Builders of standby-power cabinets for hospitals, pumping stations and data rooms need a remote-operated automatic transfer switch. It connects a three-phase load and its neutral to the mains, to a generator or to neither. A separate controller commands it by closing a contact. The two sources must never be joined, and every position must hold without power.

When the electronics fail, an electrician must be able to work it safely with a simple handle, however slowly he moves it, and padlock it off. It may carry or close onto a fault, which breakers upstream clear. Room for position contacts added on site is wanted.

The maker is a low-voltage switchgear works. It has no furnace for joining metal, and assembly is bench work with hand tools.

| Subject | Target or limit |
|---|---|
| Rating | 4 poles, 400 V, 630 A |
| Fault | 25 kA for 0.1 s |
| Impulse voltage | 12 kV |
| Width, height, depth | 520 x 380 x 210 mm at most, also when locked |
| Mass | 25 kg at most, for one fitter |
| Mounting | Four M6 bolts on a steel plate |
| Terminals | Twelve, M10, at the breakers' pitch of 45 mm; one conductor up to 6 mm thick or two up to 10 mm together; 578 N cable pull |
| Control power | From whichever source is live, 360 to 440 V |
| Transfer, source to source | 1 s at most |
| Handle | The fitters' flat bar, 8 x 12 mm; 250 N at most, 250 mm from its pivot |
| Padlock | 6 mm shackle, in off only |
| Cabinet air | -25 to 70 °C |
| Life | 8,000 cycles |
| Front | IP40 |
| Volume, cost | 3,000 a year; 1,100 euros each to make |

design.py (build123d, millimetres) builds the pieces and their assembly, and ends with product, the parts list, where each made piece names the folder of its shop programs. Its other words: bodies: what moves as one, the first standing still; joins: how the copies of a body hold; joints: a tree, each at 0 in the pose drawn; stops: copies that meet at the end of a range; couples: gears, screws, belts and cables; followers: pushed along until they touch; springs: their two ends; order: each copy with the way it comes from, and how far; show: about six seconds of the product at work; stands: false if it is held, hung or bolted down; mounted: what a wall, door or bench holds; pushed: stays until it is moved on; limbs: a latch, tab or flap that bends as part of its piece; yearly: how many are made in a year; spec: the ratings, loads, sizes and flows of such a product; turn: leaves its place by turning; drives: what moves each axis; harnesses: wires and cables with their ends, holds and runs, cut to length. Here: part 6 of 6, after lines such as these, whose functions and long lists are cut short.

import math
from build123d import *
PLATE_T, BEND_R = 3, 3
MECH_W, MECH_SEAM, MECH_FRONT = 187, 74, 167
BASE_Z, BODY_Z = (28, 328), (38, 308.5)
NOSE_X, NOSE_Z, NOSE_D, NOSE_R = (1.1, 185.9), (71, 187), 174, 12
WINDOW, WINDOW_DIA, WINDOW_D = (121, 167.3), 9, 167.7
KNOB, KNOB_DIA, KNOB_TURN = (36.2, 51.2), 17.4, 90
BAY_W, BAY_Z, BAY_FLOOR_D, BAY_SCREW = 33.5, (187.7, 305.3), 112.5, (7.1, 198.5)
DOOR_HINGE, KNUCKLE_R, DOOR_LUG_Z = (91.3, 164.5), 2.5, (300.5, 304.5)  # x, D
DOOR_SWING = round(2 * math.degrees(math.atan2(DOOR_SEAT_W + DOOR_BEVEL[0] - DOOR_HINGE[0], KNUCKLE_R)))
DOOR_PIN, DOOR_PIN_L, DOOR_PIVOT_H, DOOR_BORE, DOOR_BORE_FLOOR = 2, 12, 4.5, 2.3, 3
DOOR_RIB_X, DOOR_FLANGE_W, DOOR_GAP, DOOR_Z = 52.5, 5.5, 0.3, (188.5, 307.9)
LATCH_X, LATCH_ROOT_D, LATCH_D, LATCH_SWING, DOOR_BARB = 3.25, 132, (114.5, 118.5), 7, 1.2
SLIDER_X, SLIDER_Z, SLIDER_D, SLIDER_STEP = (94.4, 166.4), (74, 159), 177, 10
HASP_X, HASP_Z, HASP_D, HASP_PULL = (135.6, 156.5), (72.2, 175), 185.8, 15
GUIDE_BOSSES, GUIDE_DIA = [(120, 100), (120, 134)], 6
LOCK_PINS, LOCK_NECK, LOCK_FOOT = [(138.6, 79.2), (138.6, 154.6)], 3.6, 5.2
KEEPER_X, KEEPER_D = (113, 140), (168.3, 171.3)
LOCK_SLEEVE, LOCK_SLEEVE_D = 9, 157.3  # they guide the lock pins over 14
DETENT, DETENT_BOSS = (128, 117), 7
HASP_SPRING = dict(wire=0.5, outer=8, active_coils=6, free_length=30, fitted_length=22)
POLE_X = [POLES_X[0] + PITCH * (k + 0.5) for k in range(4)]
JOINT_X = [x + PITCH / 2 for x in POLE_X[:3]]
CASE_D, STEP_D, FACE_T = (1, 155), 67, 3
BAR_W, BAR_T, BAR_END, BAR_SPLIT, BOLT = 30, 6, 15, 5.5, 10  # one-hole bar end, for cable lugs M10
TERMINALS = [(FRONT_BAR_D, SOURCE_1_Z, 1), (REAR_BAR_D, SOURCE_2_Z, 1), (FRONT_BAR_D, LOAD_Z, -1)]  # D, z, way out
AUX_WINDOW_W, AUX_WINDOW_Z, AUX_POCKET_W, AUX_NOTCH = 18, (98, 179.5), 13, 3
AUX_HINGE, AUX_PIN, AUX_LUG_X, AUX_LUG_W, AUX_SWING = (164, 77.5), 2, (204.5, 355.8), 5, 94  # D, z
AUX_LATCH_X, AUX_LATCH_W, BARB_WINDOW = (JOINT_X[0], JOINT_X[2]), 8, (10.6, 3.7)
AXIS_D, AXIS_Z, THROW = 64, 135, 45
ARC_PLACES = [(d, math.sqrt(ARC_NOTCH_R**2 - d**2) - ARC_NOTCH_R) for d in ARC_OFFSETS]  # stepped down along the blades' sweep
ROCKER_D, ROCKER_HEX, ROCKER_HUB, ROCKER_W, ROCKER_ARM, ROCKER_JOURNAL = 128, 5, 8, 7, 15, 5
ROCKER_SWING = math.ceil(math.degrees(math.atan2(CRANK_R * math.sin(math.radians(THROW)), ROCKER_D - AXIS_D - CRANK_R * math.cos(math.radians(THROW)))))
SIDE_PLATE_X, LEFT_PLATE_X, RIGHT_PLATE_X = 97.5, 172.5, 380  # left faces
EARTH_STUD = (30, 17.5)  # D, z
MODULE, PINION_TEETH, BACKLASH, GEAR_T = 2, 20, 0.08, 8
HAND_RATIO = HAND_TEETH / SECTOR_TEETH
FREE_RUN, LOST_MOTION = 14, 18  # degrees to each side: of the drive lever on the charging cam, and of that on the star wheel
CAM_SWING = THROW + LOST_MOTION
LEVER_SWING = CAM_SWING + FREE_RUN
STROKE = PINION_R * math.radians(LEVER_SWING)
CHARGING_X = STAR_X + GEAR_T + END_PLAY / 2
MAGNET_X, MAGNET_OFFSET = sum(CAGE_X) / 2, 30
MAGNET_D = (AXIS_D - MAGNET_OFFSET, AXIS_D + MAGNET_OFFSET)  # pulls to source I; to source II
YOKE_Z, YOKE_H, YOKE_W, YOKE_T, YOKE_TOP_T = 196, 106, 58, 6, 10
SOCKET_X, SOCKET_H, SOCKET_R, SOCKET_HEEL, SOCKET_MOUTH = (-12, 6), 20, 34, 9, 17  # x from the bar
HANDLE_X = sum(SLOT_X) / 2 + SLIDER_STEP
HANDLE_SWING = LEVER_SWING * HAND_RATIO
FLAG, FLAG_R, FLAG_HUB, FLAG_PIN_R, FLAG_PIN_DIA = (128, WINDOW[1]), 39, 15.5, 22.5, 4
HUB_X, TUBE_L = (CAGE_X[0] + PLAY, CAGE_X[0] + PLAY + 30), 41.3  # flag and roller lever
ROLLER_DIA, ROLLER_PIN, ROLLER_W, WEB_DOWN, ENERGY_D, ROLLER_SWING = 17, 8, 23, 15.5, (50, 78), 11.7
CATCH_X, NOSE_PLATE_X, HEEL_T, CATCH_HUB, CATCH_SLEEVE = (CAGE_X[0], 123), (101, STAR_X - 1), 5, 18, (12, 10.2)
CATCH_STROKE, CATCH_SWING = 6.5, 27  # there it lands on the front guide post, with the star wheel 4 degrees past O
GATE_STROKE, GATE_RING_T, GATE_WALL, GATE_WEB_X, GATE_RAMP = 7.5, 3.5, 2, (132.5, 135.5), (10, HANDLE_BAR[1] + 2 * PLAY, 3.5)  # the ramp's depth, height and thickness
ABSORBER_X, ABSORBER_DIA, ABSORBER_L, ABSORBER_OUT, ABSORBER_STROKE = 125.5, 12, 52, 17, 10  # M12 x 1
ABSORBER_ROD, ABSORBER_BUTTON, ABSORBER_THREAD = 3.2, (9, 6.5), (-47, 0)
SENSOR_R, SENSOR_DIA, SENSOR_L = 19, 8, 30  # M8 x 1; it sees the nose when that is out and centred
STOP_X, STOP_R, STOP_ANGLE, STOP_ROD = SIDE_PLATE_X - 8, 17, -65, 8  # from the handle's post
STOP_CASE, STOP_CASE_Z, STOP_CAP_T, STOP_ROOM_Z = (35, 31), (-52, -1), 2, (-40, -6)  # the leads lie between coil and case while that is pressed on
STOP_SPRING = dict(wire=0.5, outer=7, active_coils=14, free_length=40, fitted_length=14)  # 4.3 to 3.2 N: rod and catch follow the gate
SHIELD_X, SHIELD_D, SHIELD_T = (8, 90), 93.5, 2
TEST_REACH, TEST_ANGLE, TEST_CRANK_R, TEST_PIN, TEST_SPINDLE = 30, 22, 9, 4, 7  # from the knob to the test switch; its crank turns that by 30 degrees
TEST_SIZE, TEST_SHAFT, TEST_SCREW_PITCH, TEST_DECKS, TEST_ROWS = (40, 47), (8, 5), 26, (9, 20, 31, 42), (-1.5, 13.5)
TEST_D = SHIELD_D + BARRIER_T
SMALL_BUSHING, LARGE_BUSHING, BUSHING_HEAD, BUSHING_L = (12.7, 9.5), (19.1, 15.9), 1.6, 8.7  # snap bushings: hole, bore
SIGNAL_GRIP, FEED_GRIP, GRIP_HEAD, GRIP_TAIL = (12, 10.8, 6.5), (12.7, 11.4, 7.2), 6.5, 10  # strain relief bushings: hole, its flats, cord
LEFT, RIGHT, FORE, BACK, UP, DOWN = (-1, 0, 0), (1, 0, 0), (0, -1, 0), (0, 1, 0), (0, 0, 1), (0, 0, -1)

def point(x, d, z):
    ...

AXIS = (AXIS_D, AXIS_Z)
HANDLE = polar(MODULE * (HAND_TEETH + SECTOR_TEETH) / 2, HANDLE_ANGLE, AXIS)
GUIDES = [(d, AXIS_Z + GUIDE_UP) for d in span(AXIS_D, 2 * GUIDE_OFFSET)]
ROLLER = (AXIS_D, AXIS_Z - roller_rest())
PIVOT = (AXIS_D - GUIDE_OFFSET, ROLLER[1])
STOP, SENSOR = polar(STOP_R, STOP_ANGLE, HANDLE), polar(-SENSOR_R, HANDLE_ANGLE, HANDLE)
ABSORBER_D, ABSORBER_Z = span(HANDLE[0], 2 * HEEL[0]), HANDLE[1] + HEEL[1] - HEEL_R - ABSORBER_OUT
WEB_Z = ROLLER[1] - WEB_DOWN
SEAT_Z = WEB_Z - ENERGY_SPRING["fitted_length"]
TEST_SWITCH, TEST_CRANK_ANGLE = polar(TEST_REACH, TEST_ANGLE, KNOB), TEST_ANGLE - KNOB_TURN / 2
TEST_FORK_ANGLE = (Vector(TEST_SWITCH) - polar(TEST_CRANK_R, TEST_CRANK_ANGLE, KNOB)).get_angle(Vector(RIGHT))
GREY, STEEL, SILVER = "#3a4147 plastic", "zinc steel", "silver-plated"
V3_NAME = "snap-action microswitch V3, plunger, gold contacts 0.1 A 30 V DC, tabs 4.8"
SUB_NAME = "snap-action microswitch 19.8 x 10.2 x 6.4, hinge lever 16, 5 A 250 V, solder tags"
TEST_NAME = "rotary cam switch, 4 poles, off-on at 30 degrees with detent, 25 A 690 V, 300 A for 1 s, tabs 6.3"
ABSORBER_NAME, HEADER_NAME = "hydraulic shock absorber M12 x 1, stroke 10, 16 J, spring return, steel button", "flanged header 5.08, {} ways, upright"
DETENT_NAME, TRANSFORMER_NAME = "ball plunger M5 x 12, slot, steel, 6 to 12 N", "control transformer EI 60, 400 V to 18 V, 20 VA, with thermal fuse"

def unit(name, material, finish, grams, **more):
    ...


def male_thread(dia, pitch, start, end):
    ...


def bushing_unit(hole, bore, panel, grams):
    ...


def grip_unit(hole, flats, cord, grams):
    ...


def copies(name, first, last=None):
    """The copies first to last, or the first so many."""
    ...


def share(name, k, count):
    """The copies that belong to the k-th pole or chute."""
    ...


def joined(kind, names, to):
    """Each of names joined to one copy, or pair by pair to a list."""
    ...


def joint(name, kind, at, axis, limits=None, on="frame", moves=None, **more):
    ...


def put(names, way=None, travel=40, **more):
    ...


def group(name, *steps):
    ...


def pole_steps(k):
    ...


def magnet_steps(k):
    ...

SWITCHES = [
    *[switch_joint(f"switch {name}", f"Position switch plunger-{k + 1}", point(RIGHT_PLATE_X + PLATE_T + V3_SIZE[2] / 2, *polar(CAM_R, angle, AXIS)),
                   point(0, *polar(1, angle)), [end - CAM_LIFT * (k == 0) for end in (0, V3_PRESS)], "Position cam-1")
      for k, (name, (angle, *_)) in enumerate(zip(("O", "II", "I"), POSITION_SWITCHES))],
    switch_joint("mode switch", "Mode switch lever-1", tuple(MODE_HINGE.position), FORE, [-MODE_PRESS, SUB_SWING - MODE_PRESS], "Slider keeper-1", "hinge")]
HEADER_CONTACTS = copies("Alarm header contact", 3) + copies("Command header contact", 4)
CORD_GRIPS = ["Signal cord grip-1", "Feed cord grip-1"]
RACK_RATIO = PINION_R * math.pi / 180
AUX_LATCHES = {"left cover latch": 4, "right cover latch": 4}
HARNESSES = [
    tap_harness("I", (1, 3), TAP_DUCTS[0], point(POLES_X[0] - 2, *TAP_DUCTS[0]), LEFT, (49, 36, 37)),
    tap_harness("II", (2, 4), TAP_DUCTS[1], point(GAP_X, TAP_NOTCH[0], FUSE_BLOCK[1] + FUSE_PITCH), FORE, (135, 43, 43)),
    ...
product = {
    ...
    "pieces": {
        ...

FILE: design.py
        "Shock absorber": unit(ABSORBER_NAME, "steel", "blackened steel", 31, threads=[male_thread(ABSORBER_DIA, 1, *ABSORBER_THREAD)]),
        "Absorber rod": unit(ABSORBER_NAME, "hardened steel", "ground steel", 5),
        "Catch sensor": unit("inductive sensor M8 x 1 x 30, flush, range 1.5, PNP, 10 to 30 V DC, with leads", "brass", "nickel-plated", 7, threads=[male_thread(SENSOR_DIA, 1, 4 - SENSOR_L, 0)]),
        "Rack pin": unit("slotted spring pin 6 x 28, heavy, ISO 8752", "spring steel", "blackened steel", 3.8),
        "Supply washer": unit("spring lock washer M3, DIN 7980, square section, 3.1 x 5.6 x 1", "spring steel", STEEL, 0.13),
        "Door pin": unit("grooved pin 2 x 12, centre grooves, ISO 8742", "steel", "steel", 0.3),
        "Door pivot": unit("grooved pin 2 x 12, half-length grooves, ISO 8745", "steel", "steel", 0.3),
        "Cover pin": unit("grooved pin 2 x 10, half-length grooves, ISO 8745", "steel", "steel", 0.25),
        "Small bushing": bushing_unit(*SMALL_BUSHING, PLATE_T, 0.65),
        "Board plate bushing": bushing_unit(*LARGE_BUSHING, SHIELD_T, 1.05),
        "Signal cord grip": grip_unit(*SIGNAL_GRIP, 1.4), "Feed cord grip": grip_unit(*FEED_GRIP, 1.6),
        "Detent body": unit(DETENT_NAME, "mild steel", "blackened steel", 1.4, threads=[male_thread(5, 0.8, -12, 0)]),
        "Detent ball": unit(DETENT_NAME, "hardened steel", "hardened steel", 0.11),
        "Test switch": unit(TEST_NAME, "pbt", "black plastic", 105), "Test switch shaft": unit(TEST_NAME, "pbt", "black plastic", 4),
        "Position switch": unit(V3_NAME, "pbt", "black plastic", 6.1), "Position switch plunger": unit(V3_NAME, "pbt", "red plastic", 0.1),
        "Mode switch": unit(SUB_NAME, "pbt", "black plastic", 1.6), "Mode switch lever": unit(SUB_NAME, "stainless steel", "steel", 0.2),
        "Fuse block": unit("fuse block for 10x38 fuses, 4 poles, spring clips, 30 A 690 V, screw terminals", "pbt", "black plastic", 80),
        "Control fuse": unit("fuse 10x38, aM 6 A 500 V, breaks 120 kA", "ceramic", "white ceramic", 8),
        "Control transformer": unit(TRANSFORMER_NAME, "copper winding", "copper", 135), "Transformer core": unit(TRANSFORMER_NAME, "electrical steel", "blackened steel", 370),
        "Transformer clamp": unit(TRANSFORMER_NAME, "steel", STEEL, 38),
        "Alarm header": unit(HEADER_NAME.format(3), "PA6", "#35b04a plastic", 1.6), "Alarm header contact": unit(HEADER_NAME.format(3), "brass", "tin-plated", 0.14),
        "Command header": unit(HEADER_NAME.format(4), "PA6", "#35b04a plastic", 2), "Command header contact": unit(HEADER_NAME.format(4), "brass", "tin-plated", 0.14),
        "Alarm plug": unit("flanged screw terminal plug 5.08, 3 ways, 12 A", "PA6", "#35b04a plastic", 6),
        "Command plug": unit("flanged screw terminal plug 5.08, 4 ways, 12 A", "PA6", "#35b04a plastic", 7.5),
    },
    "bodies": {
        "frame": ["Left bracket plate-1"],
        "contacts": ["Main shaft-1", "Star wheel-1", *copies("Drive pin", 2), *copies("End buffer", 2), "Flag pin-1", "Star clip-1", "Pole shaft-1", "Position cam-1", "Cam clip-1", *copies("Contact carrier", 4),
                     *copies("Carrier cover", 4), *copies("Carrier screw", 8), *copies("Contact blade", 8), *copies("Blade clamp", 8), *copies("Finger tip", 16), *copies("Pivot pad", 16),
                     *copies("Blade spacer", 4), *copies("Contact spring", 32), "Rocker crank-1"],
        "catch": ["Off catch-1"],
        "gate": ["Handle gate-1"],
        **{f"absorber {k}": [f"Absorber rod-{k}"] for k in (1, 2)},
        "rockers": ["Rocker shaft-1", "Rocker fork-1", "Rocker clip-1", *copies("Auxiliary rocker", 3)],
        "charging cam": ["Charging cam-1", *copies("Cam pin", 2)],
        "drive lever": ["Pinion-1", "Drive lever-1"],
        **{f"plunger {name}": [f"Magnet plunger-{k}", f"Rack-{k}", f"Rack pin-{k}"] for k, name in ((1, "I"), (2, "II"))},
        **{f"guide roller {k}": [f"Guide roller-{k}"] for k in (1, 2)},
        "handle": ["Handle sector-1", "Handle socket-1", "Gate spring-1"],
        "flag": ["Position flag-1"],
        "roller lever": ["Roller lever-1", "Roller pin-1", *copies("Spring stud", 2)],
        "detent roller": ["Detent roller-1", *copies("Roller bearing", 2)],
        "off stop": ["Stop rod-1", "Stop armature-1", *copies("Stop shim", 2)],
        "slider": ["Mode slider-1", "Slider keeper-1", *copies("Keeper screw", 2), "Detent body-1", *copies("Hasp spring", 2)],
        "detent ball": ["Detent ball-1"],
        "hasp": ["Padlock hasp-1", *copies("Lock pin", 2)],
        "test knob": ["Test knob-1", "Test crank-1"],
        "test switch": ["Test switch shaft-1", "Test fork-1"],
        "bay door": ["Bay door-1"],
        "auxiliary cover": ["Auxiliary cover-1", "Rating plate-1", *copies("Latch film", 2)],
        **dict(body for body, _, _ in SWITCHES),
    },
    "joins": [
        # silver-brazed by torch, joint by joint, with the terminal ends in a cooled clamp so that they stay hard; silvered afterwards
        *joined("solder", copies("Finger tip", 16) + copies("Pivot pad", 16), 2 * [name for name in copies("Contact blade", 8) for _ in range(2)]),
        *joined("solder", copies("Contact tip", 16), [name for name in copies("Fixed contact", 8) for _ in range(2)]),
        *joined("solder", copies("Front bar", 8) + copies("Rear bar", 4), copies("Fixed contact", 8)[::2] + copies("Load lug", 4) + copies("Fixed contact", 8)[1::2]),
        *[join for k in range(1, 9) for name in share("Chute cheek", k, 2) for join in joined("press", share("Arc plate", k, len(ARC_PLACES)), name)],
        *joined("press", copies("Bolt cap", 12), copies("Terminal bolt", 12)),
        *joined("press", ["Left bush-1", "Middle bush-1", "Right bush-1"], ["Side plate-1", "Left bracket plate-1", "Right bracket plate-1"]),
        *joined("press", ["Main shaft-1", "Flag pin-1", *copies("Drive pin", 2)], "Star wheel-1"), *joined("press", copies("Cam pin", 2), "Charging cam-1"),
        *joined("press", copies("Rack pin", 2), copies("Magnet plunger", 2)),
        *joined("press", ["Roller pin-1", *copies("Spring stud", 2)], "Roller lever-1"),
        *joined("press", copies("Spring stud", 3, 4), "Side plate-1"),
        # standoffs, clinch nuts and the earth stud clinch themselves: pressing makes the sheet flow into their undercut
        *joined("press", copies("Front standoff", 6) + copies("Rear standoff", 6) + copies("Test switch nut", 2), "Board plate-1"),
        *joined("press", copies("Clinch nut", 2), "Side plate-1"), *joined("press", copies("Clinch nut", 3, 4), "Right bracket plate-1"),
        *joined("press", [*copies("Tie standoff", 4), "Earth stud-1"], "Left bracket plate-1"),
        *joined("press", ["Door pin-1", "Door pivot-1"], "Mechanism cover-1"),
        *joined("press", copies("Cover pin", 2), "Pole cover-1"),
        ["Drive lever-1", "Pinion-1", "press"], ["Test knob-1", "Test crank-1", "press"], ["Test fork-1", "Test switch shaft-1", "press"],
        *joined("press", copies("Roller bearing", 2), "Detent roller-1"),
        *joined("press", ["Alarm plug-1", "Command plug-1"], ["Alarm header-1", "Command header-1"]),  # plugged in and held by two flange screws each
        *joined("snap", copies("End buffer", 2), "Star wheel-1"),
        *joined("snap", copies("Control fuse", 4), "Fuse block-1"),
        ["Light guide-1", "Mechanism cover-1", "weld"],  # ultrasonic, at its flange
        *joined("press", ["Stop core-1", "Stop cap-1"], "Stop case-1"), ["Stop rod-1", "Stop armature-1", "press"],
        *joined("snap", CORD_GRIPS, "Left bracket plate-1"), *joined("snap", copies("Small bushing", 2), "Right bracket plate-1"),
        *joined("snap", copies("Small bushing", 3, 6), "Side plate-1"), *joined("snap", copies("Board plate bushing", 2), "Board plate-1"),
        *joined("solder", HEADER_CONTACTS, "Control board-1"),
        *joined("glue", [*copies("Coil winding", 2), "Blank panel-1", "Rating plate-1"], [*copies("Coil bobbin", 2), "Mechanism cover-1", "Auxiliary cover-1"]),
        *joined("glue", copies("Latch film", 2), "Auxiliary cover-1"),
        # wound on, and bonded by their varnish
        *joined("glue", [*2 * copies("Coil wrap", 2), "Stop winding-1"], [*copies("Coil winding", 2), *copies("Coil bobbin", 2), "Stop bobbin-1"]),
        *joined("glue", copies("Stop shim", 2), "Stop armature-1"),
        ["Handle socket-1", "Handle sector-1", "weld"],  # two fillet welds
    ],

    "joints": [
        joint("transfer", "hinge", point(MAGNET_X, *AXIS), RIGHT, [-LEVER_SWING, LEVER_SWING], moves="drive lever"),  # + is source I
        joint("charging cam", "hinge", point(CHARGING_X + GEAR_T / 2, *AXIS), RIGHT, [-CAM_SWING, CAM_SWING], holds_by=["Detent roller-1", "Charging cam-1"]),
        joint("contacts", "hinge", point(LEFT_PLATE_X, *AXIS), RIGHT, [-THROW, THROW], holds_by=["Detent roller-1", "Star wheel-1"]),
        *[joint(f"plunger {name}", "slide", point(MAGNET_X, d, YOKE_Z), UP, [-STROKE, STROKE]) for name, d in zip(("I", "II"), MAGNET_D)],
        *[joint(f"guide roller {k + 1}", "hinge", point(MAGNET_X, *spot), RIGHT) for k, spot in enumerate(GUIDES)],
        joint("handle", "hinge", point(HANDLE_X, *HANDLE), RIGHT, [-HANDLE_SWING, HANDLE_SWING]),
        joint("rockers", "hinge", point(JOINT_X[1], ROCKER_D, AXIS_Z), RIGHT, [-ROCKER_SWING, ROCKER_SWING]),
        joint("flag", "hinge", point(WINDOW[0], *FLAG), RIGHT, [-18, 18]),
        joint("roller lever", "hinge", point(sum(HUB_X) / 2, *PIVOT), RIGHT, [0, ROLLER_SWING]),
        joint("detent roller", "hinge", point(sum(HUB_X) / 2, *ROLLER), RIGHT, on="roller lever"),
        joint("off stop", "slide", point(STOP_X, *STOP), RIGHT, [0, CATCH_STROKE], after={"transfer": LEVER_SWING}),
        joint("catch", "turn-slide", point(sum(CATCH_X) / 2, *HANDLE), RIGHT, {"slide": [0, CATCH_STROKE], "turn": [-CATCH_SWING, CATCH_SWING]}),
        joint("gate", "slide", point(GATE_WEB_X[0], *HANDLE), RIGHT, [0, GATE_STROKE], on="handle"),
        *[joint(f"absorber {k + 1}", "slide", point(ABSORBER_X, d, ABSORBER_Z), DOWN, [0, ABSORBER_STROKE]) for k, d in enumerate(ABSORBER_D)],
        joint("slider", "slide", point(GUIDE_BOSSES[0][0], NOSE_D, DETENT[1]), RIGHT, [0, 2 * SLIDER_STEP], holds_by=["Detent ball-1", "Mechanism cover-1"]),
        joint("detent ball", "slide", point(DETENT[0], KEEPER_D[1], DETENT[1]), BACK, [0, 0.9], on="slider"),
        joint("hasp", "slide", point(LOCK_PINS[0][0], KEEPER_D[1], LOCK_PINS[0][1]), FORE, [0, HASP_PULL], on="slider", after={"slider": 2 * SLIDER_STEP}),
        joint("test knob", "hinge", point(KNOB[0], MECH_FRONT, KNOB[1]), FORE, [0, KNOB_TURN], holds_by=["Test switch shaft-1", "Test switch-1"]),
        joint("test switch", "hinge", point(TEST_SWITCH[0], TEST_D + TEST_SIZE[1] / 2, TEST_SWITCH[1]), BACK, [0, 2 * (TEST_FORK_ANGLE - TEST_ANGLE)]),
        joint("bay door", "hinge", point(*DOOR_HINGE, BAY_Z[0]), UP, [0, DOOR_SWING], after={"door latch": LATCH_SWING}, holds_by="hand"),
        joint("auxiliary cover", "hinge", point(AUX_LUG_X[0], *AUX_HINGE), RIGHT, [0, AUX_SWING], after=AUX_LATCHES, holds_by="hand"),
        *[slide for _, slide, _ in SWITCHES],
    ],
    "limbs": [
        {"name": "door latch", "of": "Bay door-1", "box": [point(LATCH_X - 0.4, LATCH_ROOT_D, BODY_Z[1] - 2.8), point(8, BAY_FLOOR_D, BODY_Z[1] + 4)],
         "at": point((LATCH_X + DOOR_FLANGE_W) / 2, LATCH_ROOT_D, BODY_Z[1] - 1.5), "axis": UP, "range": [0, LATCH_SWING]},
        *[{"name": name, "of": "Auxiliary cover-1", "box": [point(x - 4.2, NOSE_D - 2.5, AUX_WINDOW_Z[1] - 3.3), point(x + 4.2, CASE_D[1] - 4, AUX_WINDOW_Z[1] + 1)],
           "at": point(x, NOSE_D - 2.5, AUX_WINDOW_Z[1] - 2), "axis": LEFT, "range": [0, swing]} for x, (name, swing) in zip(AUX_LATCH_X, AUX_LATCHES.items())],
    ],
    "stops": [
        {"joint": "contacts", "at": THROW, "between": ["End buffer-1", "Cage post-2"]},
        {"joint": "contacts", "at": -THROW, "between": ["End buffer-2", "Cage post-1"]},
        *[{"joint": "slider", "at": end, "between": ["Mode slider-1", "Mechanism cover-1"]} for end in (0, 2 * SLIDER_STEP)],
        {"joint": "off stop", "at": 0, "between": ["Stop shim-1", "Stop cap-1"]},
        {"joint": "off stop", "at": CATCH_STROKE, "between": ["Stop shim-2", "Stop core-1"]},
        {"joint": "hasp", "at": 0, "between": ["Padlock hasp-1", "Mode slider-1"]},
        {"joint": "hasp", "at": HASP_PULL, "between": ["Lock pin-1", "Slider keeper-1"]},
        *[{"joint": "test knob", "at": end, "between": ["Test knob-1", "Mechanism cover-1"]} for end in (0, KNOB_TURN)],
        *[{"joint": "bay door", "at": end, "between": ["Bay door-1", "Mechanism cover-1"]} for end in (0, DOOR_SWING)],
        *[{"joint": "auxiliary cover", "at": end, "between": ["Auxiliary cover-1", "Pole cover-1"]} for end in (0, AUX_SWING)],
    ],
    "couples": [
        {"follows": "plunger I", "drive": "transfer", "ratio": RACK_RATIO, "between": ["Rack-1", "Pinion-1"]},
        {"follows": "plunger II", "drive": "transfer", "ratio": -RACK_RATIO, "between": ["Rack-2", "Pinion-1"]},
        {"follows": "handle", "drive": "transfer", "ratio": -HAND_RATIO, "between": ["Handle sector-1", "Pinion-1"]},
    ],
    "followers": [
        {"joint": "charging cam", "between": ["Cam pin-1", "Drive lever-1"], "pushed": True},  # past a crest the energy springs throw it ahead
        {"joint": "contacts", "between": ["Drive pin-1", "Charging cam-1"], "pushed": True},
        {"joint": "catch.slide", "between": ["Off catch-1", "Stop rod-1"], "toward": -1},
        {"joint": "catch.turn", "between": ["Off catch-1", "Star wheel-1"], "pushed": True},  # the absorbers' springs centre it again
        {"joint": "gate", "between": ["Handle gate-1", "Off catch-1"], "toward": -1},
        *[{"joint": f"absorber {k}", "between": [f"Absorber rod-{k}", "Off catch-1"], "toward": -1} for k in (1, 2)],
        {"joint": "test switch", "between": ["Test fork-1", "Test crank-1"], "pushed": True},
        {"joint": "rockers", "between": ["Rocker fork-1", "Rocker crank-1"], "pushed": True},
        {"joint": "flag", "between": ["Position flag-1", "Flag pin-1"], "pushed": True},
        {"joint": "roller lever", "between": ["Detent roller-1", "Charging cam-1", "Star wheel-1"], "toward": -1},
        {"joint": "detent ball", "between": ["Detent ball-1", "Mechanism cover-1"], "toward": -1},
        *[follower for _, _, follower in SWITCHES],
    ],
    "springs": [
        *[{"copy": f"Energy spring-{k + 1}", "from": ["frame", point(sum(HUB_X) / 2, d, SEAT_Z)], "to": ["roller lever", point(sum(HUB_X) / 2, d, WEB_Z)]}
          for k, d in enumerate(ENERGY_D)],
        *[{"copy": f"Hasp spring-{k + 1}", "from": ["slider", point(x, LOCK_SLEEVE_D, z)], "to": ["hasp", point(x, LOCK_SLEEVE_D - HASP_SPRING["fitted_length"], z)]}
          for k, (x, z) in enumerate(LOCK_PINS)],
        {"copy": "Stop spring-1", "from": ["frame", point(STOP_X + STOP_CASE_Z[0], *STOP)], "to": ["off stop", point(STOP_X + STOP_CASE_Z[0] + STOP_SPRING["fitted_length"], *STOP)]},
        {"copy": "Gate spring-1", "from": ["handle", point(HANDLE_X + SOCKET_X[0], *HANDLE)], "to": ["gate", point(CATCH_X[1] + GATE_RING_T, *HANDLE)]},
    ],
    "drives": [
        {"joint": "transfer", "by": ["Magnet yoke-1", "Magnet plunger-1"], "rated": 20, "peak": 25, "speed": 3000, "brake": False},
        {"joint": "off stop", "by": ["Stop core-1", "Stop armature-1"], "rated": 16, "peak": 27, "speed": 800, "brake": False},
    ],
    # Supplies and circuits
    # Main: sources I and II, 400 V 50 Hz, 630 A, three phases and neutral, by bars and blades to the load bars. Earth: the M6 stud on the left bracket plate.
    # Taps: 400 V from poles 2 and 3 of each source to four fuses aM 6 A beside the poles, behind the mechanism cover; then through the test switch to the driver board.
    # The control circuit is insulated for 500 V and 6 kV, the poles for 800 V and 12 kV. The test switch takes insulated receptacles.
    # Coils: each source has two relays, open at rest, and a bridge of its own; one IGBT for each winding passes more of each half-wave over 0.2 s, until the blades snap.
    # A Hall sensor reads the current, and the IGBT chops it at 90 A. After 0.05 s at that limit, or 0.25 s in all, the pulse is cut and the alarm given.
    # The pulse ends when the switch of the position that they leave has opened, which it does only past the charging cam's crest.
    # Logic: each source's fuses feed its transformer; 18 V from either makes 24 V on the control board, and from that 12 V and 5 V.
    # Off stop: 1.3 A for 0.25 s at most. An opening is fired only after a shunt has shown that current, with the dip of the moving rod; it is let go 0.04 s after O is reached.
    # A closing is fired only after 0.1 s at O, so that the arc is out, and only while the O switch and the catch sensor, which lie in series, show the catch out.
    # The mode switch passes 12 V to the driver board only at Auto.
    # Inputs, 12 V 4 mA: position switches O, I, II; commands I, O, II and their common by the four-way plug.
    # Output: the alarm relay's changeover contact, 250 V 2 A, by the three-way plug.
    "harnesses": HARNESSES,
    "order": [
        *[step for k in range(1, 5) for step in pole_steps(k)], *magnet_steps(1), *magnet_steps(2),
        group("handle", put("Handle sector-1"), put("Handle socket-1", LEFT)),
        group("rocker shaft", put("Rocker shaft-1"), put("Rocker fork-1", RIGHT), put("Rocker clip-1", DOWN)),
        group("pinion", put("Pinion-1"), put("Drive lever-1", LEFT)),
        group("charging cam", put("Charging cam-1"), put(copies("Cam pin", 2), RIGHT)),
        group("star", put("Star wheel-1"), put(copies("Drive pin", 2), RIGHT), put("Flag pin-1", LEFT), put("Main shaft-1", RIGHT), put("Star clip-1", UP),
              put(copies("End buffer", 2), LEFT), put("@charging cam", RIGHT, 80), put("@pinion", RIGHT, 80)),
        group("roller", put("Detent roller-1"), put("Roller bearing-1", LEFT), put("Roller bearing-2", RIGHT)),
        group("roller lever", put("Roller lever-1"), put(copies("Spring stud", 2), DOWN), put("@roller", UP), put("Roller pin-1", LEFT)),
        group("bridge", put("Absorber bridge-1"), put(copies("Shock absorber", 2) + copies("Absorber rod", 2), UP), put(copies("Absorber nut", 2), DOWN)),  # set to a height gauge
        group("stop coil", put("Stop bobbin-1"), put("Stop winding-1", in_place="wound")),
        group("stop armature", put("Stop armature-1"), put("Stop shim-1", LEFT), put("Stop shim-2", RIGHT)),
        group("off stop", put("Stop core-1"), put("Stop rod-1", RIGHT, 70), *[put(name, LEFT, 60) for name in ("@stop armature", "Stop spring-1", "@stop coil", "Stop case-1", "Stop cap-1")],
              put("Stop nut-1", RIGHT)),
        group("side plate", put("Side plate-1"), put(copies("Clinch nut", 2), FORE), put("Left bush-1", RIGHT),
              put(copies("Spring stud", 3, 4), UP), put(copies("Small bushing", 3, 4), LEFT), put(copies("Small bushing", 5, 6), RIGHT)),
        group("control board", put("Control board-1"), put(["Alarm header-1", "Command header-1", *HEADER_CONTACTS], FORE)),
        group("test knob", put("Test crank-1"), put("Test knob-1", FORE)),
        group("test switch", put(["Test switch-1", "Test switch shaft-1"]), put("Switch barrier-2", FORE), put("Test fork-1", FORE)),
        group("board plate", put("Board plate-1"), put(copies("Front standoff", 6) + copies("Test switch nut", 2), BACK), put(copies("Rear standoff", 6) + copies("Board plate bushing", 2), FORE)),
        group("right plate", put("Right bracket plate-1"), put(copies("Clinch nut", 3, 4), FORE), put("Right bush-1", LEFT), put(copies("Small bushing", 2), RIGHT),
              put(copies("Control transformer", 2) + copies("Transformer core", 2) + copies("Transformer clamp", 2), RIGHT), put(copies("Transformer screw", 4), RIGHT, 60)),
        group("mechanism cover", put("Mechanism cover-1"), put("Light guide-1", BACK, 110), put(["Blank panel-1", "Blank module-1", "Mode slider-1"], FORE),
              put("Slider keeper-1", BACK, 110), put(copies("Keeper screw", 2) + copies("Module screw", 2), BACK, 110), put(["Detent body-1", "Detent ball-1"], BACK, 110), put("Padlock hasp-1", FORE),
              put(copies("Hasp spring", 2), BACK, 110), put(copies("Lock pin", 2), BACK, 120), put(["Mode switch-1", "Mode switch lever-1"], BACK, 110),
              put(copies("Mode switch screw", 2), BACK, 110)),
        # the cage is built on the left bracket plate
        put("Left bracket plate-1"), put(["Middle bush-1", "Earth stud-1", *copies("Tie standoff", 4)], LEFT), put("Cover block-1", RIGHT),
        put("Block screw-1", LEFT), put("Earth washer-1", RIGHT), put("Earth washer-2", RIGHT), put("Earth nut-1", RIGHT),
        put(copies("Cage post", 5), LEFT), put(copies("Post washer", 5), RIGHT), put(copies("Cage screw", 5), RIGHT),
        put("Sector washer-1", LEFT, 80), put("@handle", LEFT, 80), put(copies("Guide roller", 2), LEFT, 80), put(copies("Spacer tube", 2), LEFT, 80),
        put("@magnet 1", path=[[0, -1.8, 0], [-100, 0, 0]]), put("@magnet 2", path=[[0, 1.8, 0], [-100, 0, 0]]), put(copies("Cage screw", 6, 9) + copies("Yoke screw", 4), RIGHT),
        *[put(name, LEFT, 80) for name in ("Catch sleeve-1", "Gate spring-1", "Handle gate-1")], put(["@star", "Off catch-1"], LEFT, 100),
        put("Position flag-1", LEFT, 60), put("@roller lever", LEFT, 60, turn={"at": point(0, *PIVOT), "axis": RIGHT, "angle": 14}),
        put("@side plate", LEFT, 60), put(copies("Post washer", 6, 10), LEFT), put(copies("Cage screw", 10, 14), LEFT), put(copies("Energy spring", 2), FORE, 100),
        put("@bridge", DOWN, 90), put(copies("Bridge screw", 2), RIGHT),
        put("@board plate", LEFT, 60), put(copies("Cage screw", 15, 18) + copies("Yoke screw", 5, 8) + copies("Bridge screw", 3, 4), LEFT, 110),
        put("Catch sensor-1", LEFT, 110), put("Sensor nut-1", LEFT, 110), put("@off stop", LEFT, 110),
        put("Switch barrier-1", path=[[0, -2, 0], [0, 0, -60]]), put("@test switch", DOWN, 60), put(copies("Test switch screw", 2), FORE, 60), put("@test knob", FORE, 70),
        put("@control board", FORE, 70), put(copies("Board screw", 6), FORE, 70),
        put("Driver board-1", path=[[0, 3, 0], [-100, 0, 0]]), put(copies("Board screw", 7, 12), BACK, 90),
        put("Fuse block-1", FORE), put(copies("Fuse block screw", 2), FORE), put(copies("Control fuse", 4), FORE),
        # the poles are stacked on it
        put(copies("Tie rod", 4), RIGHT), put(copies("Tie washer", 4), RIGHT, 220), put("Pole shaft-1", RIGHT, 230),
        *[step for k in (1, 2, 3) for step in (put(f"@pole {k}", RIGHT, 220), put(f"Auxiliary rocker-{k}", RIGHT))], put("@pole 4", RIGHT, 220),
        put("Rocker crank-1", RIGHT), put("@rocker shaft", RIGHT, 180), put("Terminal strip-1", RIGHT, 220), put(copies("Tie spacer", 4), RIGHT),
        put("@right plate", RIGHT), put(copies("Tie washer", 5, 8), RIGHT, 60), put(copies("Tie nut", 4), RIGHT, 60),
        put("Position cam-1", RIGHT, 60), put("Cam clip-1", path=[[0, 0, -15], [60, 0, 0]]),
        *[put([f"Position switch-{k}", f"Position switch plunger-{k}"], RIGHT, 60) for k in (1, 2, 3)], put(copies("Position switch screw", 6), RIGHT, 60),
        put(CORD_GRIPS, path=[[-15, 0, 0], [0, 45, 0]]),
        # covers and terminals
        put("Pole cover-1", FORE), put(copies("Pole cover screw", 2), FORE),
        put("Auxiliary cover-1", FORE), put("Cover pin-1", LEFT), put("Cover pin-2", RIGHT), put(["Rating plate-1", *copies("Latch film", 2)], FORE),
        put(["Mechanism base-1", "End base-1"], BACK, 100), put(copies("Screw sleeve", 4), BACK), put(copies("Base screw", 4), BACK),
        put("End cover-1", FORE, 120), put(copies("End cover screw", 3), FORE, 110),
        put("@mechanism cover", FORE, 120), put("Screw sleeve-5", FORE), put([*copies("Housing screw", 7), "Face screw-1"], FORE, 130), put(["Alarm plug-1", "Command plug-1"], FORE, 90),
        put("Door pivot-1", path=[[0, 0, DOOR_PIN_L], [0, -30, 0]]),
        put("Bay door-1", path=[[0, 0, DOOR_PIVOT_H + 0.5], [0, -70, 0]], turn={"at": point(*DOOR_HINGE, BAY_Z[0] + DOOR_PIVOT_H / 2), "axis": RIGHT, "angle": 3}), put("Door pin-1", UP),
        put(copies("Terminal washer", 12), FORE, 170), put(copies("Bolt packing", 12), FORE, 170), put(copies("Terminal bolt", 12), FORE, 190), put(copies("Bolt cap", 12), FORE, 170),
    ],
    "show": [
        {"move": {"slider": 2 * SLIDER_STEP}, "seconds": 0.5},
        {"move": {"hasp": HASP_PULL, "test knob": KNOB_TURN}, "seconds": 0.5},
        {"move": {"hasp": 0, "test knob": 0}, "seconds": 0.5},
        {"move": {"slider": 0}, "seconds": 0.5},
        {"move": {"transfer": 1 - LEVER_SWING}, "seconds": 0.8},
        {"move": {"off stop": CATCH_STROKE}, "seconds": 0.2},
        {"move": {"transfer": FREE_RUN + LOST_MOTION}, "seconds": 0.8},
        {"move": {"off stop": 0}, "seconds": 0.2},
        {"move": {"transfer": LEVER_SWING, "door latch": LATCH_SWING, **AUX_LATCHES}, "seconds": 0.6},
        {"move": {"bay door": 120, "auxiliary cover": 90}, "seconds": 1.5},
    ],
    "stands": False,
    "mounted": ["Left bracket plate-1", "Right bracket plate-1"],
    "spec": {
        "size": [467, 185.8, 341], "grams": 22100,
        "volts": 400, "amps": 630, "hz": 50, "ka": 25, "bil_kv": 12, "watts_lost": 140, "cooling": "AN", "ip": "IP40", "celsius": [-25, 70],
        # The greased tips and pivots drag with up to 10.5 N m, which the springs overcome. Hand or magnet charge those beforehand, with 17.6 N m including friction
        "work": [{"drive": "transfer", "by": "motor", "out": "contacts", "travel": 2 * THROW, "newtons": 10500, "rated": 20000}],
        "loads": [{"on": bar, "newtons": 578, "way": (0, 0, way), "at": point(POLE_X[0], d + BAR_T, z)}  # pull of a 240 mm2 cable, IEC 60947-1
                  for bar, (d, z, way) in zip(("Front bar-1", "Rear bar-1", "Front bar-5"), TERMINALS)],
        "mates": [*[[f"Terminal bolt-{k + 1}", "stud M10", point(POLE_X[0], d + BAR_T, z), FORE] for k, (d, z, _) in enumerate(TERMINALS)],
                  ["Earth stud-1", "stud M6", point(LEFT_PLATE_X + PLATE_T, *EARTH_STUD), RIGHT]],
    },
}
